**Background**
Warehouses pass 400 × 300 mm totes between conveyors, racks and packing benches that stand at different heights. People now carry and lift these totes. Our customers want a battery-driven mobile robot that takes one tote, brings it to the next station's height and passes it out sideways.

**Goals**
- Carry and lift a 50 kg tote. Stations take it short side first, on either side of the robot.
- Serve station heights from 250 to 700 mm.
- Raise a full tote over that range in 5 s, and pass it out in another 5 s.
- Drive at 1 m/s and turn on the spot with a full tote, on concrete with dips of up to 5 mm.
- Run an eight-hour shift at an average of 140 W from a 48 V supply.
- Hold the tote where it is, in height and on the robot, when power fails.
- Work among people on foot, to ISO 3691-4, with an emergency stop in reach from both ends.

**Constraints**
- At most 560 mm wide, 1,050 mm long and 1,400 mm high over everything, for the customers' aisles and doors.
- At most 200 kg empty, so that two people can push it away.
- Indoor, dry, dusty air.
- 300 robots a year, built to order.
- Works cost below 15,000 euros.
- We are a mid-sized builder of handling equipment, with machining, welding, sheet work and assembly. Regular suppliers cover castings, forgings, extrusions, moulded and formed plastics, springs, turned parts, coatings, circuit boards and standard drive components.

## Design

**What a 50 kg tote does to the machine**

1. The tote weighs 490 N. I estimate the deck and carriages at 23 kg, so 73 × 9.81 = 716 N is lifted. As the tote leaves, its centre can stand over the end pulley, 215 mm from the middle. With supports 132 mm each side of the middle, one of four then carries 245 × 347/264 + 56 = 380 N. A tote that meets a stop at 0.2 m/s brings ½ × 50 × 0.2² = 1 J. I allow 250 N on each of two buffers, which needs about 4 mm of give in buffer and tote together, to be tested.

**Lifting without closing the sides**

2. A tower stands at each end and the deck hangs between them, so both long sides stay open.
   - A scissor lift loses. With belts at 250 mm and a deck 72 mm deep, about 40 mm is left over the chassis roof at 137.5 mm. If 30 mm of that is arm, 600 mm arms start with 10 mm of rise and need 716 × 600/10 = 43 kN of push.
   - A single mast loses too. Its carriage takes 716 N at 0.3 m, or 215 N m, and the free end sags. Each of two towers sees 358 × 0.129 = 46 N m.
   - Two towers 208 mm deep and a 484 mm channel make 900 mm, inside the length limit.

3. Each tower has a 20 × 10 ball screw between two size 20 rails. A toothed-belt lift would cost less, but a broken belt would drop its end.
   - A 0.64 N m servo motor through a 2:1 belt gives 2π × 1.28 × 0.9/0.010 = 720 N, or about 700 N after the belt's losses, against 358 N needed.
   - At 150 mm/s the motor turns at 1,800 of its 3,000 rpm.
   - A 2 N m brake sits on the screw itself, past the belt, and holds 2π × 2/0.010 = 1,257 N.

4. A shaft joining the screws would have to cross the battery bay or pass over the tote. I use two motors with absolute encoders, and the controller stops both at 2 mm difference. The deck rests on plastic washers on four carriage arms. Shoulder screws in 11 mm slots let each end shift 1.5 mm, so the towers don't strain each other.

**Grip on an uneven floor**

5. Two driven wheels on the middle line turn the robot on the spot, and four castors carry the load. Fixed drive wheels would lift off in a dip, so each has a sprung module with 8 mm of travel both ways.
   - Two springs press with 150 N each at 9.7 N/mm. In a 5 mm dip, with about 39 N of module weight, a wheel keeps 2 × (150 − 48.5) + 39 = 242 N. At friction 0.6 that grips with 145 N.
   - A 15:1 reducer gives 9 N m, or 9/0.0625 = 144 N a wheel and 288 N together. Moving 221 kg, a 171 kg robot and its tote, at 0.5 m/s² with 2 % rolling drag takes 154 N.
   - Grip in that dip turns the robot with 2 × 145 × 0.22 = 64 N m. Swinging the castors round under a full tote takes an estimated 50 N m, with treads crowned to R25 for a small contact patch.

**Handing over the tote, and keeping it**

6. Powered rollers would fill the deck's depth. Two 25 mm belts near the tote's edges leave a space 60 mm high between them for motor, driver and wiring. The belts slide on polyethylene strips. At friction 0.3 the shaft needs 490 × 0.3 × 0.0239 = 3.5 N m, and the 4.5 N m gear motor gives it 4.4 through its belt. At 80 rpm the belts run at 0.2 m/s. If power fails during a hand-over, only the belts' drag on their strips would hold the tote, and that changes with dust and wear. A 0.2 N m spring brake on the motor's end therefore holds 0.2 × 30/0.0239 = 251 N at the belts.

7. A blade rises 25 mm at each mouth and stands 19 mm over the belts. A solenoid would need current to hold it. A 12.5 mm crank turns half round from dead centre to dead centre, so a raised blade stays up unpowered. At mid stroke it lifts with 0.8/0.0125 = 64 N. Side guides stand 326 mm apart and the buffers 440 mm.

**Power and people**

8. A 48 V, 35 Ah pack lies low between the chassis webs. In its 358 mm of length iron phosphate cells would give 24 Ah, and 30 Ah of them would need 448 mm, more than lies between the wheel motors and the rear bracket. I take NMC cells of 5 Ah, 21 × 70 mm. 13 in series and 7 in parallel lie two across and four high, in 12 rows about 270 mm long. They burn more readily, so the pack is bought to IEC 62619. Its 9 mm steel floor keeps it at 13 kg, low down. Two contactors in series cut the drives, while the controls stay live. Laser scanners stand at opposite corners, safety edges wrap both ends, and switching strips lie under the deck's mouths. One 7 mm cable reaches the deck through an energy chain of 55 mm radius. Fixed trunks cross the chassis, power on one side and signals on the other.

**What 300 a year and 15,000 euros allow**

9. The two ends use the same main pieces, turned half round, which doubles their batch to 600. For the tall tower covers, an injection mould at an assumed 120,000 euros would add 200 euros a cover in the first year. Vacuum forming needs a far cheaper tool. It asks for 1° of draft, generous corners and oversize screw holes, because the plastic grows with heat.

10. Frames are laser-cut and sawn S235, welded. Castings would need patterns and still need machining. Rail and screw seats are milled in one set-up after welding, so the foot and head plates are notched for the cutter. Carriages and deck sides are 6061 plate, which keeps the lifted mass down. Drives, screws, rails, bearings, sensors and switchgear are bought.

**Making**
- Laser-cut, some bent: chassis plates, shelves, brackets, metal covers, blades.
- Sawn: columns, bars, wear strips and skids.
- Milled: yokes, carriages, arms, nut brackets, deck sides and hangers.
- Turned: conveyor shaft and idler axle.
- Vacuum formed and routed: tower shells and base covers.

**Assembly and service**
1. Weld and coat the chassis, then bolt on the castors.
2. Build the drive modules with springs captive, slide them in from the sides, and shim the 1 mm of entry room.
3. Slide the battery in to its stop.
4. Fit rails, screw, carriage and motor to each tower. Tighten each screw support with the nut run up to it.
5. Dowel and bolt the towers on, then add electrics and channel panels.
6. Lower the finished deck on to its arms and fit four shoulder screws.
7. Fit covers, scanners and doors, then test the stop circuit.

The doors open on the electrics. The battery comes out at the rear once the lower cover and end bracket are off. The conveyor belts have pin joints and are changed in place.

**Check against the brief**
- 50 kg: met by the lift, 358 N of 700 N rated an end. Met by the conveyor while friction stays under 0.37. Met on the castors, each rated for 125 kg, or 1,226 N. On a bad floor two of them can carry (1,000 + 490)/2 = 745 N each, where castors for 75 kg, or 736 N, would fall short. With ballast up to 200 kg and both drive wheels in 5 mm dips, it is (200 × 9.81 + 490 − 2 × 242)/2 = 984 N each.
- Tote size and both sides: met, 440 × 326 mm of room.
- Heights: met, 218 to 818 mm.
- Raising: met, 450/150 = 3 s plus ramps. Lowering slows to 30 mm/s in the last 150 mm to protect hands and feet, and takes about 6 s.
- Passing out: met, 1 s for the blade and 415/200 = 2.1 s of travel, plus ramps.
- 1 m/s: met, 1.2 m/s.
- 5 mm dips: wheel travel met, 8 mm. Grip there only equals rated drive force, so peak torque will slip. Turning on the spot isn't shown: if the 50 N m is for 1,490 N on the castors, ballast up to 200 kg makes it 50 × 1,968/1,490 = 66 N m in dips, over the 64 N m of grip. The wheel springs must be worked out again with the ballast, then turning tested.
- Eight hours: met. The pack holds 13 × 3.6 V × 35 Ah = 1,638 Wh, and at 80 % of capacity it still gives 1,310 Wh/140 W = 9.4 h. With 24 Ah, or 1,152 Wh, it would fall short once 3 % of capacity was gone.
- Power failure: met. The brakes on the screws hold the height. The raised blades keep the tote on the robot, and during a hand-over the conveyor's brake holds it where it is, with 251 N.
- ISO 3691-4: missed on side stability, the weak spot below, and on detecting people. The scanners look out at least 370 mm above the floor, over the standard's lying test body of 200 mm diameter, and aren't specified to its performance level d. Safety-rated ones must scan below 200 mm. The rest is to be tested.
- Dusty air: to be tested, since the arms' slots let dust in to the rails and screws.
- Emergency stops: met, one on each tower.
- Size: met, 504 × 914 × 1,234 mm, or 554 mm wide with the castors moved out.
- Mass: planned at 150 kg. A piece-by-piece estimate gives 171 kg. Both are under 200 kg; to be weighed. For pushing it away, a key held in the front tower frees the wheel brakes. At 2 % drag that takes 200 × 9.81 × 0.02 = 39 N, plus the gearboxes' drag, to be tested.
- Cost: not costed, so still open. All pieces and assembly must be priced against the 15,000 euros before release. Formed covers, shared ends and a laser-cut frame serve it.
- Weak spot: side stability. At 150 kg about 790 N stands on the castors, at 171 kg about 1,000 N. I take the lower figure. With all four trailing to one side, a push at the tower's top unloads two of them at 790 × 0.165/1.2 = 109 N. With a full tote leaving on that side, (790 × 0.165 − 490 × 0.050)/1.2 = 88 N is enough. The castors are as far out as they can swivel in this narrow body, and someone leaning on a tower could tip it over. The chassis must widen by 50 mm, which takes the castors 25 mm out and gives 790 × 0.190/1.2 = 125 N, or 115 N with the tote leaving, and carry ballast low down. How much, within 200 kg, has to be worked out to the stability ISO 3691-4 asks.

The model below still has the narrow chassis without ballast, and the high scanners. Release waits until that is changed, the wheel springs are worked out again and the cost is priced, and until pushing, turning, the wider gap to the stations, dust and ISO 3691-4 are tested.

design.py (build123d, millimetres) builds the pieces and their assembly, and ends with product, the parts list, where each made piece names the folder of its shop programs. Its other words: bodies: what moves as one, the first standing still; joins: how the copies of a body hold; joints: a tree, each at 0 in the pose drawn; stops: copies that meet at the end of a range; loops: pins that close a linkage; couples: gears, screws, belts and cables; rolls: how it runs on the floor; springs: their two ends; cables: drawn only; order: each copy with the way it comes from, and how far; show: about six seconds of the product at work; along: threaded on before the wire is fixed; carries: the load of its use; yearly: how many are made in a year; spec: the ratings, loads, sizes and flows of such a product; drives: what moves each axis; tools: tool points with their payload; tolerances: datums, sizes and fits that matter, by piece. Part 1 of 5:

FILE: design.py
"""Twin-tower tote lifting robot, 50 kg.

y runs through both towers and x through the channel. Pieces are drawn for the rear (+y) end and
the right (+x) side; the other end and side are the same pieces, turned half round about z.
"""
import math
from collections import namedtuple
from functools import cache

from build123d import *


# ---- Outside
HALF_W, HALF_L, HEIGHT, CORNER_R = 245, 450, 1200, 20
CHANNEL_Y = 242  # inner face of a tower
SEAM_Z, BASE_TOP, TOWER_Z, SHOULDER_Z = 183, 343, 408, 1069
ABS_T, ABS_SHEET = 3.5, 6.35  # the formed wall and its sheet
DRAFT = 1  # on the formed covers
SLOPE = math.tan(math.radians(DRAFT))
SHELL_HALF_W = 247  # at its open side
SHOULDER = ((412, 1074), 376)  # foot of the sloping top, and the y of its head
CREST_HALF_W, CREST_TOP_Y, CREST_FLARE = 110, 402, 0.27  # raised middle of the top
SHELL_SCREW_X, SHELL_SCREW_Y, SHELL_SCREW_Z = 167, 317, (447, 1028)
WINDOW_Y, WINDOW_Z, WINDOW_W, WINDOW_H, WINDOW_R = 330, 893, 70, 132, 4
LABEL_Y, LABEL_Z, LABEL_W, LABEL_H = 323, 555, 138, 85
STOP_BUTTON = (170, 300)
SHELL_HOLE, BASE_HOLE, SLEEVE_HOLE = 9, 6.5, 10  # wide, so that the plastic can grow
STOP_HOLE, BUTTON_HOLE = 22.5, 16.5  # IEC 60947-5-1 panel holes for 22 and 16 mm buttons
DOOR_X, DOOR_Z, DOOR_FACE, DOOR_DEEP, DOOR_T, DOOR_GAP = (-161, 163), (509, 958), 451, 26, 1.2, 3
DOOR_MID = sum(DOOR_Z) / 2
KNUCKLE, LEAF_T, HINGE_SCREW_Y, HINGE_SCREW_PITCH = 8, 2, 431, 180
HINGE = (DOOR_X[0] - KNUCKLE / 2, DOOR_FACE + 1)
LATCH_X, LATCH_Z, LATCH_W, LATCH_H = 109, 774, 34, 76
WAIST_X, WAIST_Y, WAIST_CUT, WAIST_Z = 175, 388, 71, 336
SCANNER, RECESS_Z, RECESS_U = (185, 387), 293, 48  # the corner is cut back to RECESS_U before the scanner
SCANNER_SCREWS = ((-40, 0), (33, -26), (33, 26))  # along and across the corner's diagonal
BUTTON_Z = 205
SKIN_T, BADGE_T, SKIRT_Y, SKIRT_TOP, SKIRT_Z = 1.5, 1, 201, 127, 19
HEM_R, HEM_Z = 1.5, 32  # along the foot of a side skirt
COVER_Z, COVER_FOOT = 37, 17  # from the first down to the second, a lower cover backs its safety edge
COVER_SCREWS, SKIRT_SCREWS = ((222, 52), (222, 158)), ((189, 52), (189, 110))
HUB_HOLE, HATCH_Y, HATCH_Z, HATCH_W, HATCH_H = 48, 107, 80, 114, 80
CONTACT_X, CONTACT_Z, CONTACT_W, CONTACT_H = 125, (69, 146), 36, 31
SPEAKER_Z, SPEAKER_PITCH = 135, 53
OBSTACLE_Z, OBSTACLE_W, OBSTACLE_H, OBSTACLE_EYE = 53, 70, 20, 24
BUMPER_Z, BUMPER_OUT, BUMPER_Y, BUMPER_TAPER = (16, 36), 7, 145, 30
BUMPER_SOCKET, SOCKET_D, SOCKET_L = (-124, 29.5), 11, 9
SLOT_X = (119, 149)  # the slots beside the inner panel
SLOT_MID = sum(SLOT_X) / 2
PANEL_TOP, PANEL_FOOT_Y, PANEL_SCREW_X, PANEL_FOOT_SCREW_Y = 1195, 210, 82, 222
STIFFENER, STIFFENER_X = (20, 10, 1.5), 100  # behind the inner panel
STRIP_SCREW_X, STRIP_SCREW_Z = 196, (553, 807, 1062)

# ---- Chassis
PLATE_T, LUG_T, THICK_T = 4, 5, 8
FLOOR_Z = 19
FLOOR_TOP = FLOOR_Z + PLATE_T
FRAME_X, FRAME_Y = 243, 448
WEB_X, WEB_Y, BULKHEAD_Y, BRIDGE_Z, BAY_X = 88, 420, 205, 132, 72
DECK_UNDER = SEAM_Z - THICK_T
DUCT_X, DUCT_Z, RISER_X, RISER_Y = 118, 118, 116, 402  # the cable ways along the chassis and up into the towers
DUCT, RISER = (36, 18, 8), (40, 36, 8)  # their sides and corner radius
CASTOR, CASTOR_H, CASTOR_D, CASTOR_TRAIL, CASTOR_HOLES = (185, 350), 90, 63, 20, (51.5, 61.5)  # as far out as they can swivel
CASTOR_W, CASTOR_CROWN = 25, 25  # the tread is crowned, so that a loaded castor swivels within the drive wheels' grip
CASTOR_WELL = CASTOR_D + 2 * CASTOR_TRAIL + 4
BRACKET_Y, BRACKET_T, BRACKET_SCREW = 421, 3, (70, 436)
BASE_SCREW, POST_D, POST_WALL = (210, 280), 30, 2.5
BATTERY_Y, BATTERY_SCREWS = (42, 400), [(s * x, 410) for s in (-1, 1) for x in (40, 54)]
BATTERY_STOP, BATTERY_SOCKET_X = (120, 10), -10
WHEEL_DRIVE, DRIVE_HOLES, UNIT_FLANGE = (42, -130), (48, 122), 2
LID_SCREW, SILL_X, SILL_SCREWS = (80, 185), 194, [(230, -185), (230, 185)]  # the heads stand beside the deck, not under it

# ---- Wheel drives
WHEEL_D, WHEEL_W, TRACK = 125, 40, 440
AXLE_Z = WHEEL_D / 2
MOTOR_SQUARE, MOTOR_PILOT, MOTOR_PCD, MOTOR_SHAFT, MOTOR_LENGTH = 60, 50, 70, 14, 136  # 60 mm servo flange
MOTOR_X, YOKE_X, YOKE_T, HUB_X = 150, 184, 12, 226
REDUCER_D, REDUCER_PCD, HUB_PCD, WHEEL_RATIO = 64, 76, 31.5, 15
ROD_D, ROD_Y, BUSH_H, BUSH_L, BUSH_RISE, BUSH_HOLES = 12, 88, 15, 36, 4, (30.5, 26)
ROD_X = YOKE_X + YOKE_T + BUSH_H
BUSH_Z = (AXLE_Z + BUSH_RISE - BUSH_L / 2, AXLE_Z + BUSH_RISE + BUSH_L / 2)
WHEEL_TRAVEL = 8
SPRING_PLATE_X, SPRING_PLATE_Y, SPRING_PLATE_NOTCH = (172, 226), 104, (197, 36)
MODULE_SCREWS = [(182, s * y) for s in (-1, 1) for y in (30, ROD_Y)]
SHIM_T = 1  # the room in which a module slides in; shims take it up
ROD_Z = (FLOOR_TOP + SHIM_T, BRIDGE_Z - LUG_T)
ROD_L, ROD_GROOVE = ROD_Z[1] - ROD_Z[0], (11.5, 2)  # diameter and height of the groove for a DIN 471 circlip
RING_Z = ROD_Z[0] + ROD_GROOVE[1] + 1
SPRING_D, SPRING_WIRE, SPRING_COILS, SPRING_FREE = 26, 3, 7, 58  # 9.7 N/mm, 150 N as fitted: 1000 N of the empty robot stay on its castors
SPRING_FITTED = ROD_Z[1] - BUSH_Z[1]
SLEEVE_D, SLEEVE_BORE = 18, 11.6  # they grip the rods

# ---- Tower frame and lift
STROKE, OVERRUN = 600, 2
FOOT_TOP = SEAM_Z + THICK_T
FOOT_X, FOOT_Y = 145, (252, 376)
FOOT_BOLTS = [(s * x, y) for s in (-1, 1) for x, y in ((135, 290), (135, 364), (55, 364))]
FOOT_DOWELS = [(-135, 327), (135, 327)]
CUTTER_WAY_X, CUTTER_WAY_Y = (81, 119), 303  # here the cutter runs out of the rail seats, past the foot and head plates
RAIL_X, RAIL_Y, RAIL_L, RAIL_PITCH, RAIL_Z, BLOCK_H = 100, 300, 820, 60, 604, 30  # size 20 profile rail
RAIL_HOLES = [(k - 6.5) * RAIL_PITCH for k in range(14)]
BLOCK_Z, BLOCK_HOLES = (248, 360), (32, 36)
RAIL_W, PAD_W, PAD_T, PAD_SHOULDER = 20, 28, 8, 2
COLUMN, COLUMN_WALL = 40, 2
COLUMN_Y = RAIL_Y + PAD_T + COLUMN / 2
COLUMN_BACK, COLUMN_SIDE = COLUMN_Y + COLUMN / 2, RAIL_X + COLUMN / 2
HEAD_Z = 1017
HEAD_TOP = HEAD_Z + THICK_T
SHELF_T, SHELF_OPENING, TAB_W, TAB_RISE = 3, 173, 30, 37
SHELF_Z = [z - TAB_RISE for z in SHELL_SCREW_Z]
POST_Y, POST_W, POST_T = CHANNEL_Y + SKIN_T, 20, 5
JAMB_W, JAMB_T = 25, 5
CARRIAGE_Y, CARRIAGE_T, CARRIAGE_X, CARRIAGE_Z = RAIL_Y - BLOCK_H, 12, 126, (208, 400)
CARRIAGE_MID = sum(CARRIAGE_Z) / 2
ARM_SCREW_Y, ARM_SCREW_Z = CARRIAGE_Y - CARRIAGE_T / 2, (BLOCK_Z[0], CARRIAGE_MID, BLOCK_Z[1])
ARM_T, ARM_FRONT, ARM_R, TOE_Z = 12, 187, 45, 194
ARM_X = CARRIAGE_X + ARM_T / 2
TIE_ROD = (198, 350)
SCREW_Y, SCREW_D, LEAD, JOURNAL, SCREW_Z = 304, 20, 10, 15, (240.5, 986)  # between its two shoulders
NUT_D, NUT_PCD, NUT_ANGLES = 36, 47, (0, 45, 135, 180, 225, 315)
NUT_BLOCK, NUT_BLOCK_SCREWS = (72, 64, 40), (54, 20)
NUT_Z = CARRIAGE_MID + NUT_BLOCK[2] / 2
HOUSING_W, HOUSING_H, HOUSING_AXIS, HOUSING_EAR, HOUSING_HOLES, HOUSING_SINK = 70, 48, 28, 38, (54, 15), 6.5  # support units BF15 and BK15
HOUSING_L, HEAD_STACK, FOOT_BEARING_W = (20, 27), 32, 9  # at the foot and the head; the head's bearings with their collars
HOUSING_Z = (SCREW_Z[0] - FOOT_BEARING_W / 2, SCREW_Z[1] + HEAD_STACK / 2)
HOUSING_SCREWS = ([(s * HOUSING_HOLES[0] / 2, 0) for s in (-1, 1)], [(s * HOUSING_HOLES[0] / 2, k * HOUSING_HOLES[1] / 2) for s in (-1, 1) for k in (-1, 1)])
SEAT_BARS, SEAT_Y, SEAT_DEEP = ((20, 10), (30, 12)), SCREW_Y + HOUSING_AXIS, 1  # their seats are milled in one set-up with those of the rails
BRAKE_D, BRAKE_L, BRAKE_PCD, BRAKE_ANGLES, BRAKE_SHAFT, BRAKE_HUB = 76, 37, 66, (90, 210, 330), 10, (-21, -3)  # under the foot plate
MOTOR_PLATE_T, MOTOR_PLATE_SCREWS = 6, (92, 36)
PULLEY_Z = 1032
GUARD_X, GUARD_Y, GUARD_TOP, GUARD_SCREW_X = 62, (255, 430), 1066, 75
BUFFER, BUFFER_H = (65, 264), 15
LIMIT_X, LIMIT_Y, LIMIT_SCREW_PITCH, SENSOR_BRACKET_T = 135, 304, 16, 2
LIMIT_Z, LIMIT_OFFSET = (237, 975), 30  # the brackets, and their sensors under and over that: each is set to switch 1 past its end of the stroke
CHAIN_X, CHAIN_Y, CHAIN_R, CHAIN_OUT, CHAIN_IN = -159, 260, 55, (22, 18), (15, 12)  # it hangs in a U; the radius is 7.9 times its cable
FIXED_Y, CHAIN_BEND_Z = CHAIN_Y + 2 * CHAIN_R, 290
LINK_Z, LINK_T, LINK_L, LINK_REACH, CHAIN_SCREW_PITCH = (332, 332 + STROKE / 2), 2.5, 32, 28, 15  # the moving and the fixed link
LINK_Y = (CHAIN_Y + CHAIN_OUT[1] / 2, FIXED_Y - CHAIN_OUT[1] / 2)
CHAIN_BRACKET_SCREWS = [(253, LINK_Z[0] + s * CHAIN_SCREW_PITCH / 2) for s in (-1, 1)]
CLIP_SCREWS, CLIP_REACH = [(223, 335), (205, 240)], 11  # the deck cable runs down its arm that far before them
MOUNT_X, MOUNT_EAR, MOUNT_Z, MOUNT_T, MOUNT_SCREW_Z = 144, -168, (470, 872), 4, (482, 860)
RivetNut = namedtuple("RivetNut", "hole head_t length thread")
RIVET_NUT = {4: RivetNut(6, 0.5, 10, 4.5), 5: RivetNut(7, 0.6, 11.9, 5.5)}  # reduced head
SIDE_FACE, MOUNT_BACK = COLUMN_SIDE + RIVET_NUT[4].head_t, COLUMN_BACK + RIVET_NUT[5].head_t
MOUNT_FACE = MOUNT_BACK + MOUNT_T
DIN_Z, DIN_HALF, DIN_SCREW_X = 810, 142, (-125, 0, 125)
SHORT_DIN, SHORT_DIN_HALF, SHORT_DIN_SCREW_X = (-101, 688), 40, (-29, 29)
LIFT_DRIVE, UNIT = (-106, 562), (95, 610)
PLUG_L, DRIVE_PLUG, UNIT_PLUGS = 12, (9, 27), ((11, 17.4), (-25, 39))  # across their unit and over its foot
BOARD, BOARD_R, BOARD_HOLES, BOARD_T, BOARD_LIFT = (100, 70), 2, (90, 60), 1.6, 8
BOARD_PLUGS = {"supply": (50, 0), "input 1": (-6, -35), "input 2": (-22, 35), "input 3": (12, -35), "input 4": (12, 35)}
POCKET_X, POCKET_SCREW = 208, (188, 44)
STOP_CABLE, SCANNER_CABLE_Z, GROMMET_HOLE, KEY_HOLE = (130, 390), BASE_TOP + 13, 16, 8  # an M12 plug passes a grommet's hole

# ---- Deck
PAN_Z, PAN_T, PAN_R = 146, 4, 5
PAN_TOP = PAN_Z + PAN_T
SIDE_Y, SIDE_T, SIDE_X, SIDE_TOP = 152, 10, 240, 213
SHAFT_X, SHAFT_Z, SHAFT_D = 215, 191, 14
SHAFT_SEAT = (28, 8.2, 22)  # diameter, depth and shoulder for a 6001 bearing
BELT_Y, BELT_W = 136.5, 25
STRIP_TOP, STRIP_T, SUPPORT, SUPPORT_X, STRIP_SCREW = 211.4, 4, (28, 12), 186, 110  # under the belts
SUPPORT_Z = STRIP_TOP - STRIP_T - SUPPORT[1] / 2
HANGER, HANGER_X, HANGER_SCREW_X, HANGER_BOLT_Y = (22, 35), 175, (-160, -55, 55, 160), 175
SHOULDER_D, SHOULDER_L, HANGER_SLOT, WASHER_T = 8, 40, (11, 8.2), 2  # the deck rests on its arms, and each end may shift 1.5 and tilt on ISO 7379 screws
TOE_TOP = TOE_Z - WASHER_T
GUIDE_Y, GUIDE_Z, GUIDE_X, GUIDE_FLARE, GUIDE_WING, GUIDE_T = 163, (TOE_Z + HANGER[1], 312), 200, 25, 36, 2.5
GUIDE_GAP, GUIDE_SCREW_X = 14, (-160, -60, 60, 160)  # its foot leaves that much each side of a deck bolt
CROSSBAR_X, CROSSBAR_T, CROSSBAR_Y, CROSSBAR_Z, CROSSBAR_SCREW = 234, 6, 121, (154, 197), (24, 166)
KEEPER, KEEPER_Y, KEEPER_Z = (38, 42, 4), 100, 181
BLADE_Y, BLADE_Z, BLADE_T, STOP_STROKE = 119, (147, 212), 4, 25  # raised, the blades stand 19 over the belts, and their buffers leave 440 for the load
SLIDE_BLOCK, BLADE_PLAY = (12, 40, 4.6), 0.3
BLADE_X = CROSSBAR_X + CROSSBAR_T + BLADE_PLAY
FOLLOWER_W, FOLLOWER_GAP, FOLLOWER_SCREW, ROLLER_D = 30, 8, (7, 205), 8
TOTE_BUFFER, TOTE_BUFFER_Y = (12, 20), 104  # the tote meets these, over the keepers, and not the blade's slender middle
FOLLOWER_X = BLADE_X - FOLLOWER_GAP - BLADE_T
CRANK_R, CRANK_X, CRANK_Z, CRANK_HUB, HORN_PCD = STOP_STROKE / 2, 223, 168, 24, 14  # half a turn, from dead centre to dead centre
CRANK_Y, ROLLER_Z = -CRANK_R / 2, CRANK_Z - CRANK_R
STOP_SERVO_X, STOP_SERVO_Y, STOP_SERVO_H, STOP_SERVO_SCREWS = (183, 217), (-41, 5), 32, [(200, -32), (200, -4)]
DECK_EDGE_X, DECK_EDGE_T, DECK_EDGE_FLANGE, DECK_EDGE_LEAD = (185, 198, 244), 5.5, 3, (210, -75)  # a switching strip under each mouth
DECK_EDGE_SCREWS = [(191, s * y) for s in (-1, 1) for y in (55, 135)]
SKID, SKID_X, LEAD_IN = (20, 5), 210, 60  # beside the belts and 1 lower, for a tote's foot that runs off one
MOUTH_X, MOUTH_POST_X, LOAD_EYE = 175, 182, (194, 35)
GEAR_Y, GEAR_Z, GEAR_PILOT, GEAR_PCD, GEAR_FOOT = 60, 180, 26, 40, (22, (92, 106))  # conveyor motor
PAN_SCREW_X, EYE = (-200, -70, 70, 200), (232, 144.5)
COVER_POST, COVER_POST_H, COVER_T = (100, 108), 60, 2
DECK_BOARD, DECK_DRIVER, DRIVER_PLUG = (-85, 0), (40, 0), (-18, 20)
JUNCTION, JUNCTION_SIZE, JUNCTION_SCREW, JUNCTION_PLUG = (10, 95), (36, 80, 32), (10, 45), (-8, 22)
JUNCTION_PORTS = {"left edge": -23, "left stop": -14, "board": 2, "driver": 22, "right edge": 35, "right stop": 44}
KEY_Y = (-124, 86, 124)

# ---- Toothed belts: pitch, land inside and back outside the pitch line, tooth depth, tooth widths at root and tip
Tooth = namedtuple("Tooth", "pitch land back depth root tip")
Belt = namedtuple("Belt", "tooth n1 n2 teeth width turn")  # turn: where pulley 1 has a groove
HTD5, T10 = Tooth(5, 0.57, 1.17, 1.95, 3, 1.6), Tooth(10, 0.92, 3.08, 2.5, 5.3, 3.5)  # the T10 with a 2 mm grip cover
GEAR_C = 75
GEAR_TILT = math.degrees(math.asin((SHAFT_Z - GEAR_Z) / GEAR_C))
GEAR_X = SHAFT_X - GEAR_C * math.cos(math.radians(GEAR_TILT))
LIFT_BELT = Belt(HTD5, 40, 20, 65, 15, 0)
GEAR_BELT = Belt(HTD5, 20, 20, 50, 15, 90 + GEAR_TILT)
DECK_BELT = Belt(T10, 15, 15, 101, BELT_W, 90)

# ---- Threads: pitch and clearance hole
PITCH = {3: 0.5, 4: 0.7, 5: 0.8, 6: 1, 8: 1.25}
CLEAR = {3: 3.4, 4: 4.5, 5: 5.5, 6: 6.6, 8: 9}
SINK = {3: 7.2, 4: 9.6, 5: 12}  # for ISO 10642
CLINCH = {3: (4.2, 6.3, 1.5), 6: (8.7, 11, 4)}  # self-clinching nuts: hole, body and height

UP, DOWN, RIGHT, LEFT, BACK, FRONT = (0, 0, 1), (0, 0, -1), (1, 0, 0), (-1, 0, 0), (0, 1, 0), (0, -1, 0)
ON, UNDER = (Align.CENTER, Align.CENTER, Align.MIN), (Align.CENTER, Align.CENTER, Align.MAX)
CUT = Mode.SUBTRACT


# ---------------------------------------------------------------- features that many pieces share
def at(x, y, z, way=UP, across=None):
    """A place whose z points along way."""
    return Location(Plane((x, y, z), across or (BACK if abs(way[0]) > 0.9 else RIGHT), way))


def plane_y(y=0):
    """For a sketch in x and z at that y; it extrudes toward -y."""
    return Plane.XZ.offset(-y)


def grid(dx, dy, x=0, y=0):
    return [(x + a * dx / 2, y + b * dy / 2) for a in (-1, 1) for b in (-1, 1)]


def ring(d, angles=(45, 135, 225, 315), x=0, y=0):
    return [(x + d / 2 * math.cos(math.radians(a)), y + d / 2 * math.sin(math.radians(a))) for a in angles]


def both_sides(*half):
    """The corners of an outline that is symmetric in x, from those of its right half."""
    return [*half, *((-p[0], *p[1:]) for p in reversed(half))]


def outline(*corners):
    """A face through corners (x, y) or (x, y, radius)."""
    with BuildSketch() as shape:
        Polygon(*[c[:2] for c in corners], align=None)
        for x, y, radius in (c for c in corners if len(c) == 3):
            fillet(shape.vertices().sort_by_distance((x, y, 0))[0], radius)
    return shape.sketch


def beside(path, t):
    """The path moved t to its left."""
    runs = [(Vector(*b) - Vector(*a)).normalized() for a, b in zip(path, path[1:])]
    lefts = [Vector(-r.Y, r.X) for r in runs]
    mitres = [lefts[0], *((a + b) / (1 + a.dot(b)) for a, b in zip(lefts, lefts[1:])), lefts[-1]]
    return [(x + m.X * t, y + m.Y * t) for (x, y), m in zip(path, mitres)]


def bent(path, t, r=None):
    """The section of sheet t thick that lies on the left of a path, with bends of inner radius r."""
    r, other = r or t, beside(path, t)
    lefts = [(b[0] - a[0]) * (c[1] - b[1]) > (b[1] - a[1]) * (c[0] - b[0]) for a, b, c in zip(path, path[1:], path[2:])]
    near = [(*p, r + t * left) for p, left in zip(path[1:], lefts)]
    far = [(*p, r + t * (not left)) for p, left in zip(other[1:], lefts)]
    return outline(path[0], *near, path[-1], other[-1], *reversed(far), other[0])


def flange(corner, outward, rising, width, height, t, r=None):
    """Adds a bend of inner radius r, or t, and its leg. corner: the middle of the edge where the outer faces would meet."""
    outer = (r or t) + t
    with BuildSketch(Plane(corner, outward, Vector(outward).cross(Vector(rising)))) as section:
        with Locations((-outer, outer)):
            Circle(outer)
            Circle(outer - t, mode=CUT)
        Rectangle(outer, outer, align=(Align.MAX, Align.MIN), mode=Mode.INTERSECT)
        with Locations((0, outer)):
            Rectangle(t, height - outer, align=(Align.MAX, Align.MIN))
    extrude(section.sketch, amount=width / 2, both=True)


def block(x, y, z, mode=Mode.ADD):
    """A box between pairs of coordinates."""
    with Locations((sum(x) / 2, sum(y) / 2, sum(z) / 2)):
        Box(abs(x[1] - x[0]), abs(y[1] - y[0]), abs(z[1] - z[0]), mode=mode)


def disc(d, z0, z1, mode=Mode.ADD):
    with Locations((0, 0, min(z0, z1))):
        Cylinder(d / 2, abs(z1 - z0), align=ON, mode=mode)


def circles(d, centres):
    """Holes in the sketch."""
    with Locations(*centres):
        Circle(d / 2, mode=CUT)


def slots(length, d, centres, rotation=0):
    with Locations(*centres):
        SlotOverall(length, d, rotation=rotation, mode=CUT)


def windows(w, h, r, centres):
    with Locations(*centres):
        RectangleRounded(w, h, r, mode=CUT)


def holes(d, depth, places):
    """Holes that go in from each place, against its z."""
    with Locations(*places):
        Cylinder(d / 2, depth, align=UNDER, mode=CUT)


def turned(*profile, mode=Mode.ADD):
    """Adds a round body about z from corners (diameter, z)."""
    with BuildSketch(Plane.XZ) as section:
        Polygon(*[(d / 2, z) for d, z in profile], align=None)
    revolve(section.sketch.faces(), Axis.Z, mode=mode)


@cache
def tap_shape(d, depth):
    core, floor = d - PITCH[d], -depth - 3 * PITCH[d]
    with BuildPart() as shape:
        turned((0, 0), (d, 0), (d, -depth), (core, -depth), (core, floor), (0, floor - 0.3 * core))
    return shape.part


def tapped(d, depth, places):
    """Blind threads, drilled three pitches deeper."""
    shape = tap_shape(d, depth)
    with Locations(*places):
        add(shape, mode=CUT)


@cache
def sink_shape(d, depth):
    with BuildPart() as shape:
        turned((0, 0), (SINK[d], 0), (CLEAR[d], (CLEAR[d] - SINK[d]) / 2), (CLEAR[d], -depth), (0, -depth))
    return shape.part


def countersunk(d, depth, places):
    shape = sink_shape(d, depth)
    with Locations(*places):
        add(shape, mode=CUT)


def diagonal(u, v):
    """The point u outward along the corner's diagonal from the scanner, and v to the left of it."""
    return SCANNER[0] + (u - v) * math.sqrt(0.5), SCANNER[1] + (u + v) * math.sqrt(0.5)


def shell_side(y, inset=0):
    return SHELL_HALF_W - inset - (y - CHANNEL_Y) * SLOPE


def shell_top(y):
    return HEIGHT - (y - CHANNEL_Y) * SLOPE


def side_normal(s=1):
    return s * math.cos(math.radians(DRAFT)), math.sin(math.radians(DRAFT)), 0


def belt_radii(belt):
    return [n * belt.tooth.pitch / math.tau for n in (belt.n1, belt.n2)]


def belt_centres(belt):
    (r1, r2), free = belt_radii(belt), belt.tooth.pitch * (belt.teeth - (belt.n1 + belt.n2) / 2)
    return (free + math.sqrt(free**2 - 8 * (r1 - r2) ** 2)) / 4


LIFT_MOTOR_Y = SCREW_Y + belt_centres(LIFT_BELT)
BASE_UNDER = BASE_TOP - ABS_T
WAIST_SCREWS = [(-110, 370), (75, 370)]
POCKET_SCREWS = [(POCKET_SCREW[0], WINDOW_Y + s * POCKET_SCREW[1] / 2) for s in (-1, 1)]
HINGE_SCREW_Z = [DOOR_MID + k * HINGE_SCREW_PITCH for k in (-1, 0, 1)]
HINGE_STAGGER = 20  # the jamb's screws stand this much over the door's
JAMB_SCREW_Z = [z + HINGE_STAGGER for z in HINGE_SCREW_Z]
WHEEL_DRIVE_SCREWS = [p for s in (-1, 1) for p in grid(*DRIVE_HOLES, s * WHEEL_DRIVE[0], WHEEL_DRIVE[1])]
LID_SCREWS = grid(2 * LID_SCREW[0], 2 * LID_SCREW[1])
PANEL_SCREWS = [(PANEL_SCREW_X, PANEL_TOP - POST_W / 2)] + [(STRIP_SCREW_X, z) for z in STRIP_SCREW_Z]
PANEL_FOOT_SCREWS = [(s * x, PANEL_FOOT_SCREW_Y) for s in (-1, 1) for x in (PANEL_SCREW_X, STRIP_SCREW_X)]
COVER_POSTS, COVER_TOP = grid(2 * COVER_POST[0], 2 * COVER_POST[1]), PAN_TOP + COVER_POST_H + COVER_T
MOUTH_POSTS = [(MOUTH_POST_X, s * COVER_POST[1]) for s in (-1, 1)]
CROSSBAR_SCREWS = both_sides(CROSSBAR_SCREW, (KEEPER_Y, CROSSBAR_SCREW[1]))  # the outer two lie behind the keepers
GUARD_SCREWS = [(s * GUARD_SCREW_X, COLUMN_Y) for s in (-1, 1)]
ARM_OUT, KEEPER_X = CARRIAGE_X + ARM_T, CROSSBAR_X + CROSSBAR_T + SLIDE_BLOCK[2]


# ---------------------------------------------------------------- chassis: one weldment
def make_floor_plate():
    with BuildPart() as plate:
        with BuildSketch():
            RectangleRounded(2 * FRAME_X, 2 * FRAME_Y, CORNER_R - 2)
            windows(2 * (FRAME_X - YOKE_X + 15), WHEEL_D + 7, 8, [(-FRAME_X, 0), (FRAME_X, 0)])
            circles(CASTOR_WELL, grid(2 * CASTOR[0], 2 * CASTOR[1]))
            circles(CLEAR[6], grid(2 * ROD_X, 2 * ROD_Y))  # wide: the spring plate spaces the rods
            circles(4, grid(2 * BRACKET_SCREW[0], 2 * BRACKET_SCREW[1]) + BATTERY_SCREWS + WHEEL_DRIVE_SCREWS)
        extrude(amount=PLATE_T)
    return plate.part


def make_battery_stop():
    length, side = BATTERY_STOP
    with BuildPart() as stop:
        block((-length / 2, length / 2), (-side, 0), (0, side))
    return stop.part


def make_web():
    step = BULKHEAD_Y + PLATE_T
    with BuildPart() as web:
        with BuildSketch(Plane.YZ):
            add(outline(*both_sides((36, 106, 10), (36, FLOOR_TOP), (WEB_Y, FLOOR_TOP), (WEB_Y, DECK_UNDER), (step, DECK_UNDER), (step, BRIDGE_Z))))
            windows(110, 56, 15, [(-125, 76), (125, 76)])
            windows(130, 34, 12, [(-310, 140), (310, 140)])
        extrude(amount=PLATE_T / 2, both=True)
    return web.part


def make_bulkhead():
    edge, inner = HALF_W - SKIN_T - LUG_T, WEB_X + PLATE_T + 0.6
    with BuildPart() as wall:
        with BuildSketch(plane_y(PLATE_T)):
            add(outline(*both_sides((inner, BRIDGE_Z), (inner, FLOOR_TOP), (edge - 4, FLOOR_TOP), (edge - 4, COVER_Z + 1), (edge, COVER_Z + 1), (edge, DECK_UNDER))))
            windows(*DUCT, both_sides((DUCT_X, DUCT_Z)))
            windows(84, 50, 12, [(-165, 62), (165, 62)])
        extrude(amount=PLATE_T)
    return wall.part


def make_castor_seat():
    root, wall = WEB_X + PLATE_T, BULKHEAD_Y + PLATE_T
    with BuildPart() as seat:
        with BuildSketch():
            add(outline((root, wall + 6), (root + 6, wall), (root + 40, wall), (CASTOR[0] + 42, CASTOR[1] - 50, 15), (CASTOR[0] + 42, CASTOR[1] + 46, 10), (root, CASTOR[1] + 46)))
            circles(8, grid(*CASTOR_HOLES, *CASTOR))
        extrude(amount=THICK_T / 2, both=True)
    return seat.part


def make_bridge():
    """Roof of a drive bay: it takes the push of the springs."""
    with BuildPart() as bridge:
        with BuildSketch():
            add(outline((BAY_X, -BULKHEAD_Y), (FRAME_X - 2, -BULKHEAD_Y), (FRAME_X - 2, BULKHEAD_Y), (BAY_X, BULKHEAD_Y)))
            windows(2 * (FRAME_X - SILL_X - 4), 44, 4, [(FRAME_X, 0)])  # the tyre rises into it
            circles(4, [(LID_SCREW[0], s * LID_SCREW[1]) for s in (-1, 1)] + SILL_SCREWS)
        extrude(amount=PLATE_T)
        countersunk(4, PLATE_T, [at(x, y, PLATE_T) for x, y in MODULE_SCREWS])
    return bridge.part


def make_cover_post():
    with BuildPart() as post:
        with BuildSketch(Plane.YZ):
            add(outline((178, COVER_Z + 1, 3), (234, COVER_Z + 1, 3), (234, DECK_UNDER), (BULKHEAD_Y, DECK_UNDER), (BULKHEAD_Y, SKIRT_TOP), (178, SKIRT_TOP, 3)))
            circles(5, COVER_SCREWS + SKIRT_SCREWS)
        extrude(amount=LUG_T / 2, both=True)
    return post.part


def make_end_deck():
    """The seat of a tower."""
    with BuildPart() as deck:
        with BuildSketch():
            add(outline(*both_sides((FRAME_X, BULKHEAD_Y), (FRAME_X, FRAME_Y, CORNER_R - 2))))
            windows(160, 56, 10, [(0, 410)])
            windows(150, 92, 15, [(0, SCREW_Y - 2)])
            windows(*RISER, both_sides((RISER_X, RISER_Y)))
            windows(78, 52, 12, both_sides((191, 333)))
            windows(26, 46, 8, both_sides((165, 273), (217, 273)))
            windows(80, 62, 12, [(-190, 404)])
            circles(8, FOOT_BOLTS + FOOT_DOWELS)
            circles(4, PANEL_FOOT_SCREWS)
        extrude(amount=THICK_T)
    return deck.part


def make_scanner_post():
    with BuildPart() as post:
        with BuildSketch():
            Circle(POST_D / 2)
            Circle(POST_D / 2 - POST_WALL, mode=CUT)
        extrude(amount=BASE_UNDER - LUG_T - SEAM_Z)
    return post.part


def make_scanner_seat():
    (u0, _), _, (u1, v1) = SCANNER_SCREWS
    with BuildPart() as seat:
        with BuildSketch():
            add(outline((u0 - 8, -7, 7), (u1 + 8, -v1 - 11, 7), (u1 + 8, v1 + 11, 7), (u0 - 8, 7, 7)))
            circles(5, SCANNER_SCREWS)
            circles(10, [(0, 0)])  # vents the post
        extrude(amount=LUG_T)
    return seat.part


def make_cover_bracket():
    top = BASE_UNDER - SEAM_Z
    with BuildPart() as bracket:
        with BuildSketch(plane_y()):
            add(bent([(12, top), (-26, top), (-26, 0)], LUG_T))
        extrude(amount=15, both=True)
        holes(5, LUG_T, [at(0, 0, top)])
    return bracket.part


def make_end_bracket():
    """Closes an end bay, and carries the fittings behind the lower cover."""
    face = BRACKET_Y + BRACKET_T
    with BuildPart() as bracket:
        with BuildSketch(Plane.YZ.offset(-WEB_X)):
            add(bent([(BRACKET_Y, DECK_UNDER - 4), (BRACKET_Y, FLOOR_TOP), (FRAME_Y - 5.5, FLOOR_TOP)], BRACKET_T))
        extrude(amount=WEB_X + CONTACT_X + 25)
        with BuildSketch(plane_y(face)):
            circles_at = [(CONTACT_X + s * 11, z) for s in (-1, 1) for z in CONTACT_Z] + [(s * 24, OBSTACLE_Z) for s in (-1, 1)]
            with Locations(*circles_at):
                Circle(CLEAR[4] / 2)
            with Locations((0, OBSTACLE_Z), *[(CONTACT_X, z) for z in CONTACT_Z]):  # for the leads
                Circle(4.5)
            with Locations((0, SPEAKER_Z)):
                Circle(28)
                with GridLocations(SPEAKER_PITCH, SPEAKER_PITCH, 2, 2):
                    Circle(1.5)
        extrude(amount=BRACKET_T, mode=CUT)
        holes(CLEAR[4], BRACKET_T, [at(s * BRACKET_SCREW[0], BRACKET_SCREW[1], FLOOR_TOP + BRACKET_T) for s in (-1, 1)])
    return bracket.part


def make_bay_lid():
    with BuildPart() as lid:
        with BuildSketch():
            RectangleRounded(2 * WEB_X, 2 * BULKHEAD_Y - 14, 5)
            circles(CLEAR[4], LID_SCREWS)
        extrude(amount=SKIN_T)
    return lid.part


# ---------------------------------------------------------------- drive module
def make_yoke():
    low, high = BUSH_RISE - 20.5, BUSH_RISE + 20.5
    with BuildPart() as yoke:
        with BuildSketch() as shape:
            with Locations((0, BUSH_RISE)):
                RectangleRounded(2 * ROD_Y + 48, high - low, 6)
            Circle(44)
            fillet([v for v in shape.vertices() if 30 < abs(v.X) < 43], 10)
            circles(REDUCER_D, [(0, 0)])
            circles(5, ring(REDUCER_PCD, (0, 90, 180, 270)))
            circles(CLEAR[5], [p for s in (-1, 1) for p in grid(*BUSH_HOLES, s * ROD_Y, BUSH_RISE)])
        extrude(amount=YOKE_T)
        chamfer([e for e in yoke.edges().filter_by(GeomType.CIRCLE) if e.radius == REDUCER_D / 2 and e.center().Z < 1], 0.5)
    return yoke.part


def make_spring_plate():
    """Joins the heads of the two rods, and holds the springs in when the module is out."""
    (back, front), (notch_x, notch_y) = SPRING_PLATE_X, SPRING_PLATE_NOTCH
    half = [(notch_x, notch_y, 5), (front, notch_y, 5), (front, SPRING_PLATE_Y, 8), (back, SPRING_PLATE_Y, 8)]
    with BuildPart() as plate:
        with BuildSketch():
            add(outline(*half, *((x, -y, r) for x, y, r in reversed(half))))
            circles(4, MODULE_SCREWS)
        extrude(amount=LUG_T)
        countersunk(5, LUG_T, [at(ROD_X, s * ROD_Y, LUG_T) for s in (-1, 1)])
    return plate.part


def sleeve(d, bore, length):
    with BuildPart() as tube:
        disc(d, 0, length)
        disc(bore, 0, length, CUT)
    return tube.part


def make_suspension_spring():
    return sleeve(SPRING_D, SPRING_D - 2 * SPRING_WIRE, SPRING_FITTED)


def make_bump_sleeve():
    return sleeve(SLEEVE_D, SLEEVE_BORE, SPRING_FITTED - WHEEL_TRAVEL)


def make_rebound_ring():
    return sleeve(SLEEVE_D, SLEEVE_BORE, BUSH_Z[0] - WHEEL_TRAVEL - RING_Z)


# ---------------------------------------------------------------- tower frame: one weldment
def make_foot_plate():
    (inner, outer), lug = CUTTER_WAY_X, FOOT_BOLTS[0][1] - 12
    with BuildPart() as plate:
        with BuildSketch():
            add(outline(*both_sides((inner, FOOT_Y[0], 6), (inner, CUTTER_WAY_Y, 2), (outer, CUTTER_WAY_Y, 2), (outer, lug, 3), (FOOT_X, lug, 8), (FOOT_X, FOOT_Y[1], 8))))
            slots(2 * (SCREW_Y - FOOT_Y[0]) + 16, 16, [(0, FOOT_Y[0])], 90)  # the ball screw comes in from the front
            circles(CLEAR[8], FOOT_BOLTS)
            circles(8, FOOT_DOWELS)
            circles(26, [(-RAIL_X, COLUMN_Y), (RAIL_X, COLUMN_Y)])
            circles(4, ring(BRAKE_PCD, BRAKE_ANGLES, y=SCREW_Y))
            circles(6, [(s * BUFFER[0], BUFFER[1]) for s in (-1, 1)])
        extrude(amount=THICK_T)
    return plate.part


def column(side_holes=()):
    with BuildPart() as tube:
        with BuildSketch(Plane.XY.offset(FOOT_TOP)):
            RectangleRounded(COLUMN, COLUMN, 2 * COLUMN_WALL)
            RectangleRounded(COLUMN - 2 * COLUMN_WALL, COLUMN - 2 * COLUMN_WALL, COLUMN_WALL, mode=CUT)
        extrude(amount=HEAD_Z - FOOT_TOP)
        holes(RIVET_NUT[5].hole, COLUMN_WALL, [at(0, COLUMN / 2, z, BACK) for z in MOUNT_SCREW_Z])
        if side_holes:
            holes(RIVET_NUT[4].hole, COLUMN_WALL, side_holes)
    return tube.part


def make_sensor_column():
    return column([at(COLUMN / 2, 0, z + s * LIMIT_SCREW_PITCH / 2, RIGHT) for z in LIMIT_Z for s in (-1, 1)])


def make_chain_column():
    return column()


def make_rail_pad():
    """Seat and shoulder for a size 20 profile rail."""
    with BuildPart() as pad:
        Box(RAIL_L, PAD_W, PAD_T + PAD_SHOULDER, align=ON)
        block((-RAIL_L, RAIL_L), (-PAD_W, RAIL_W / 2), (PAD_T, PAD_T + PAD_SHOULDER), CUT)
        holes(5, PAD_T, [at(x, 0, PAD_T) for x in RAIL_HOLES])
    return pad.part


def seat_bar(k):
    """Ties the columns at the foot (k = 0) or head. The seat of the screw's support unit lies on z = 0."""
    (w, t), half = SEAT_BARS[k], RAIL_X - COLUMN / 2
    with BuildPart() as bar:
        block((-half, half), (-w / 2, w / 2), (SEAT_DEEP - t, SEAT_DEEP))
        Box(HOUSING_W + 2, w, SEAT_DEEP, align=ON, mode=CUT)
        holes(6, t, [at(x, y, 0) for x, y in HOUSING_SCREWS[k]])
    return bar.part


def make_foot_bar():
    return seat_bar(0)


def make_head_bar():
    return seat_bar(1)


def make_head_plate():
    fork, back, inner, outer = MOTOR_SQUARE / 2 + 3, LIFT_MOTOR_Y + 36, BUFFER[0] - 15, CUTTER_WAY_X[0]
    tongue = [(inner, SEAT_Y + 2, 4), (inner, FOOT_Y[0], 6), (outer, FOOT_Y[0], 6), (outer, CUTTER_WAY_Y, 2)]
    with BuildPart() as plate:
        with BuildSketch():
            add(outline(*both_sides(*tongue, (COLUMN_SIDE + 8, CUTTER_WAY_Y, 3), (COLUMN_SIDE + 8, COLUMN_BACK + 8, 8), (58, COLUMN_BACK + 8, 8), (58, back, 5), (fork, back, 5), (fork, COLUMN_BACK + 6, 5))))
            circles(6, grid(*MOTOR_PLATE_SCREWS, 0, LIFT_MOTOR_Y) + [(s * BUFFER[0], BUFFER[1]) for s in (-1, 1)])
            circles(4, GUARD_SCREWS)
        extrude(amount=THICK_T)
    return plate.part


SHELF_TABS = [((s * SHELL_SCREW_X, HALF_L - ABS_T, 0), BACK) for s in (-1, 1)] + [((s * shell_side(SHELL_SCREW_Y, ABS_T), SHELL_SCREW_Y, 0), side_normal(s)) for s in (-1, 1)]


def shelf(openings, tapped_holes, hole_d, plain_holes):
    """A floor of the tower, with four tabs for the shell. openings: left, right, front and back of each."""
    front, inset = POST_Y + POST_T, ABS_T + 2 * SHELF_T + 2
    back = HALF_L - inset
    with BuildPart() as plate:
        with BuildSketch():
            add(outline(*both_sides((SHELF_OPENING, COLUMN_BACK, 6), (SHELF_OPENING, front), (shell_side(front, inset), front), (shell_side(back, inset), back, 12))))
            for x0, x1, y0, y1 in openings:
                windows(x1 - x0, y1 - y0, 6, [((x0 + x1) / 2, (y0 + y1) / 2)])
            circles(3, tapped_holes)
            circles(hole_d, plain_holes)
            with Locations(*[at(*corner, UP, outward) * Pos(-2 * SHELF_T, 0) for corner, outward in SHELF_TABS]):
                Rectangle(4, TAB_W, align=(Align.MAX, Align.CENTER))
        extrude(amount=SHELF_T)
        for corner, outward in SHELF_TABS:
            flange(corner, outward, UP, TAB_W, TAB_RISE + 12, SHELF_T)
        holes(CLINCH[6][0], SHELF_T + 0.1, [at(x, y, TAB_RISE, way) * Pos(0, 0, 0.05) for (x, y, _), way in SHELF_TABS])
    return plate.part


def make_lower_shelf():
    cable_way, chain_way = (-70, 50, COLUMN_Y, WAIST_Y - 2), (-SHELF_OPENING, -MOUNT_X, COLUMN_Y, LINK_Y[1] + CHAIN_OUT[1] + 5)
    return shelf([cable_way, chain_way], WAIST_SCREWS, KEY_HOLE, [diagonal(*p) for p in SCANNER_SCREWS] + [(s * BASE_SCREW[0], BASE_SCREW[1]) for s in (-1, 1)])


def make_upper_shelf():
    motor_way, lightening = (-36, 36, COLUMN_Y, LIFT_MOTOR_Y + 36), [(-150, -52, 366, 422), (52, 108, 366, 422), (-222, -188, 266, 410)]
    return shelf([motor_way, *lightening], POCKET_SCREWS, GROMMET_HOLE, [STOP_CABLE])


def flat_bar(width, thickness, z0, z1, hole_d=0, hole_z=(), hole_x=0):
    """An upright flat, its face on y = 0."""
    with BuildPart() as bar:
        block((-width / 2, width / 2), (0, thickness), (z0, z1))
        if hole_d:
            holes(hole_d, thickness, [at(hole_x, 0, z, FRONT) for z in hole_z])
    return bar.part


def make_panel_post():
    return flat_bar(POST_W, POST_T, SHELF_Z[0], PANEL_TOP - POST_W, 4, STRIP_SCREW_Z)


def make_top_rail():
    half = STRIP_SCREW_X + POST_W / 2
    return flat_bar(POST_W, POST_T, -half, half, 4, (-SLOT_MID, -PANEL_SCREW_X, PANEL_SCREW_X, SLOT_MID))


def make_hinge_jamb():
    return flat_bar(JAMB_W, JAMB_T, SHELF_Z[0] + SHELF_T, SHELF_Z[1], CLEAR[4], JAMB_SCREW_Z, 5)


def make_strike_jamb():
    return flat_bar(JAMB_W, JAMB_T, SHELF_Z[0] + SHELF_T, SHELF_Z[1])


# ---------------------------------------------------------------- lift
BLOCK_SCREWS = [p for s in (-1, 1) for z in BLOCK_Z for p in grid(*BLOCK_HOLES, s * RAIL_X, z)]
BLOCK_COUNTERBORE, NUT_COUNTERBORE = 10, 11


def make_carriage_plate():
    with BuildPart() as plate:
        with BuildSketch(plane_y()):
            with Locations((0, CARRIAGE_MID)):
                RectangleRounded(2 * CARRIAGE_X, CARRIAGE_Z[1] - CARRIAGE_Z[0], 4)
            windows(120, 42, 10, [(0, z) for z in BLOCK_Z])
            circles(CLEAR[5], BLOCK_SCREWS)
            circles(CLEAR[6], grid(*NUT_BLOCK_SCREWS, 0, CARRIAGE_MID))
        extrude(amount=CARRIAGE_T)
        holes(BLOCK_COUNTERBORE, 5.5, [at(x, -CARRIAGE_T, z, FRONT) for x, z in BLOCK_SCREWS])
        holes(NUT_COUNTERBORE, 6.5, [at(x, -CARRIAGE_T, z, FRONT) for x, z in grid(*NUT_BLOCK_SCREWS, 0, CARRIAGE_MID)])
        tapped(6, 16, [at(s * CARRIAGE_X, -CARRIAGE_T / 2, z, (s, 0, 0)) for s in (-1, 1) for z in ARM_SCREW_Z])
    return plate.part


def make_arm():
    back, toe, heel = CARRIAGE_Y + 4, SIDE_Y + SIDE_T + 3, BULKHEAD_Y - 4
    with BuildPart() as arm:
        with BuildSketch(Plane.YZ):
            add(outline((toe, PAN_TOP + 18, 6), (heel, PAN_TOP + 18, 10), (heel, TOE_Z + 2, 5), (CHANNEL_Y - 4, TOE_Z + 2, 8), (FOOT_Y[0], CARRIAGE_Z[0], 8), (back, CARRIAGE_Z[0], 4),
                        (back, CARRIAGE_Z[1] + 4, 4), (ARM_FRONT, CARRIAGE_Z[1] + 4, ARM_R), (ARM_FRONT, TOE_TOP, 3), (toe, TOE_TOP, 2)))
            slots(9, CLEAR[6], [(ARM_SCREW_Y, z) for z in ARM_SCREW_Z])  # the deck is set across the channel
            circles(CLEAR[6], [TIE_ROD])
            circles(4, CHAIN_BRACKET_SCREWS + CLIP_SCREWS)  # for the deck cable
        extrude(amount=ARM_T / 2, both=True)
        tapped(6, 14, [at(0, HANGER_BOLT_Y, TOE_TOP)])
    return arm.part


def make_tie_rod():
    with BuildPart() as rod:
        disc(12, -CARRIAGE_X, CARRIAGE_X)
        tapped(6, 16, [at(0, 0, CARRIAGE_X), at(0, 0, -CARRIAGE_X, DOWN)])
    return rod.part


def make_nut_bracket():
    w, deep, h = NUT_BLOCK
    face = CARRIAGE_Y - SCREW_Y
    with BuildPart() as bracket:
        with BuildSketch():
            add(outline(*both_sides((w / 2, face, 1), (w / 2, face + deep, 14))))
            circles(NUT_D, [(0, 0)])
        extrude(amount=-h)
        chamfer([e for e in bracket.edges().group_by(Axis.Z)[-1].filter_by(GeomType.CIRCLE) if e.radius == NUT_D / 2], 0.5)
        tapped(6, 12, [at(x, y, 0) for x, y in ring(NUT_PCD, NUT_ANGLES)])
        tapped(6, 12, [at(x, face, z, FRONT) for x, z in grid(*NUT_BLOCK_SCREWS, 0, -h / 2)])
    return bracket.part


def make_motor_plate():
    """Takes a 60 mm servo flange; its slots tighten the belt"""
    with BuildPart() as plate:
        with BuildSketch():
            RectangleRounded(116, 66, 5)
            circles(MOTOR_PILOT + 0.3, [(0, 0)])
            circles(5, ring(MOTOR_PCD))
            slots(14, CLEAR[6], grid(*MOTOR_PLATE_SCREWS), 90)
        extrude(amount=MOTOR_PLATE_T)
    return plate.part


def make_belt_guard():
    (front, back), bend, high = GUARD_Y, 2 * SKIN_T, GUARD_TOP - HEAD_TOP
    with BuildPart() as guard:
        block((bend - GUARD_X, GUARD_X - bend), (front + bend, back - bend), (GUARD_TOP - SKIN_T, GUARD_TOP))
        for y, way in ((front, FRONT), (back, BACK)):
            flange((0, y, GUARD_TOP), way, DOWN, 2 * (GUARD_X - bend) - 1, high - bend, SKIN_T)
        for s in (-1, 1):
            flange((s * GUARD_X, (front + back) / 2, GUARD_TOP), (s, 0, 0), DOWN, back - front - 2 * bend - 1, high - bend, SKIN_T)
            flange((s * (GUARD_X - SKIN_T), COLUMN_Y, HEAD_TOP), DOWN, (s, 0, 0), 30, 24, SKIN_T)
        holes(CLEAR[4] + 1, SKIN_T, [at(x, y, HEAD_TOP + SKIN_T) for x, y in GUARD_SCREWS])
    return guard.part


def make_sensor_bracket():
    with BuildPart() as bracket:
        with BuildSketch():
            add(bent([(SIDE_FACE, COLUMN_Y + 12), (SIDE_FACE, LIMIT_Y), (LIMIT_X + 13, LIMIT_Y)], SENSOR_BRACKET_T))
        extrude(amount=LIMIT_OFFSET + 10, both=True)
        holes(12.5, SENSOR_BRACKET_T, [at(LIMIT_X, LIMIT_Y, s * LIMIT_OFFSET, FRONT) for s in (-1, 1)])
        with BuildSketch(Plane.YZ.offset(SIDE_FACE)), Locations(*[(COLUMN_Y, s * LIMIT_SCREW_PITCH / 2) for s in (-1, 1)]):
            SlotOverall(8.5, CLEAR[4], rotation=90)
        extrude(amount=SENSOR_BRACKET_T, mode=CUT)
    return bracket.part


LINK_SCREWS = [(0, s * CHAIN_SCREW_PITCH / 2) for s in (-1, 1)]


def make_chain_spacer():
    with BuildPart() as spacer:
        with BuildSketch():
            Rectangle(18, LINK_L)
            circles(CLEAR[4], LINK_SCREWS)
        extrude(amount=LINK_Y[1] - MOUNT_FACE)
    return spacer.part


def make_chain_bracket():
    """Carries the chain's moving link beside its arm"""
    back, front = LINK_Y[0] + BRACKET_T, CHAIN_BRACKET_SCREWS[0][0] - 6
    with BuildPart() as bracket:
        with BuildSketch():
            add(bent([(-ARM_OUT, front), (-ARM_OUT, back), (CHAIN_X - CHAIN_OUT[0] / 2, back)], BRACKET_T))
        extrude(amount=LINK_L / 2, both=True)
        holes(CLEAR[4], BRACKET_T, [at(-ARM_OUT, y, z - LINK_Z[0], RIGHT) for y, z in CHAIN_BRACKET_SCREWS])
        holes(4, BRACKET_T, [at(CHAIN_X, back, z, BACK) for _, z in LINK_SCREWS])
    return bracket.part

# ---------------------------------------------------------------- deck
def make_rear_deck_side():
    with BuildPart() as side:
        with BuildSketch(plane_y(SIDE_T)):
            add(outline(*both_sides((SIDE_X, PAN_TOP, 2), (SIDE_X, SIDE_TOP, 14))))
            circles(SHAFT_SEAT[2], [(SHAFT_X, SHAFT_Z)])
            slots(18, 10.2, [(-SHAFT_X, SHAFT_Z)])
            circles(CLEAR[5], [(x, SUPPORT_Z) for x in HANGER_SCREW_X])
            windows(14, 28, 5, [(-ARM_X - 12, PAN_TOP)])  # cable way
        extrude(amount=SIDE_T)
        holes(*SHAFT_SEAT[:2], [at(SHAFT_X, 0, SHAFT_Z, FRONT)])
        chamfer([e for e in side.edges().group_by(Axis.Y)[0].filter_by(GeomType.CIRCLE) if e.is_closed and e.radius == SHAFT_SEAT[0] / 2], 0.5)
        holes(CLEAR[5], SIDE_X - SHAFT_X, [at(-SIDE_X, SIDE_T / 2, SHAFT_Z, LEFT)])
        tapped(4, 10, [at(x, SIDE_T / 2, PAN_TOP, DOWN) for x in PAN_SCREW_X])
    return side.part


def make_front_deck_side():
    with BuildPart() as side:
        add(make_rear_deck_side())
        mirror(about=Plane.XZ, mode=Mode.REPLACE)
    return side.part


PAN_SCREWS = [(x, s * (SIDE_Y + SIDE_T / 2)) for x in PAN_SCREW_X for s in (-1, 1)]
EYE_SCREWS = [(x + s * 5, y) for x, y in grid(2 * EYE[0], 2 * EYE[1]) + [LOAD_EYE, (-LOAD_EYE[0], -LOAD_EYE[1])] for s in (-1, 1)]
SERVO_SCREWS, EDGE_SCREWS, EDGE_LEADS = ([(s * x, s * y) for s in (1, -1) for x, y in points] for points in (STOP_SERVO_SCREWS, DECK_EDGE_SCREWS, [DECK_EDGE_LEAD]))
JUNCTION_SCREWS = [(JUNCTION[0] + s * JUNCTION_SCREW[1], JUNCTION[1] + JUNCTION_SCREW[0]) for s in (-1, 1)]
GEAR_FOOT_SCREWS = [(GEAR_X + s * GEAR_FOOT[0], y) for s in (-1, 1) for y in GEAR_FOOT[1]]
DRIVER_SCREWS = [(DECK_DRIVER[0], DECK_DRIVER[1] + s * 42) for s in (-1, 1)]


PAN_EDGE = SIDE_Y + SIDE_T + 2


def make_deck_pan():
    """Its screws are sunk, to leave the buffers their stroke"""
    gap, lip, root = FOLLOWER_W / 2 + 2, 110, CROSSBAR_X - PAN_R - PAN_T
    quarter = [(CRANK_X - 4, gap, 2), (root, gap), (root, BLADE_Y + 2), (SIDE_X + 3, BLADE_Y + 2, 2), (SIDE_X + 3, PAN_EDGE, 2)]
    with BuildPart() as pan:
        with BuildSketch():
            add(outline(*both_sides(*[(p[0], -p[1], *p[2:]) for p in reversed(quarter)], *quarter)))
            circles(8, EDGE_LEADS)
            circles(4, COVER_POSTS + both_sides(*MOUTH_POSTS) + DRIVER_SCREWS + JUNCTION_SCREWS + GEAR_FOOT_SCREWS + EDGE_SCREWS)
            circles(3, grid(*BOARD_HOLES, *DECK_BOARD))
        extrude(amount=PAN_T)
        for x, y in grid(2 * CROSSBAR_X, gap + lip):
            flange((x, y, 0), (math.copysign(1, x), 0, 0), UP, lip - gap, 30, PAN_T, PAN_R)
        holes(4, PAN_T, [at(s * CROSSBAR_X, y, z - PAN_Z, (s, 0, 0)) for s in (-1, 1) for y, z in CROSSBAR_SCREWS])
        countersunk(4, PAN_T, [at(x, y, 0, DOWN) for x, y in PAN_SCREWS + SERVO_SCREWS])
        countersunk(3, PAN_T, [at(x, y, 0, DOWN) for x, y in EYE_SCREWS])
    return pan.part


def make_crossbar():
    with BuildPart() as bar:
        with BuildSketch(Plane.YZ):
            add(outline(*both_sides((CROSSBAR_Y, CROSSBAR_Z[0], 2), (CROSSBAR_Y, CROSSBAR_Z[1], 2))))
            circles(CLEAR[4], CROSSBAR_SCREWS)
            circles(5, both_sides((KEEPER_Y, KEEPER_Z)))
        extrude(amount=CROSSBAR_T)
    return bar.part
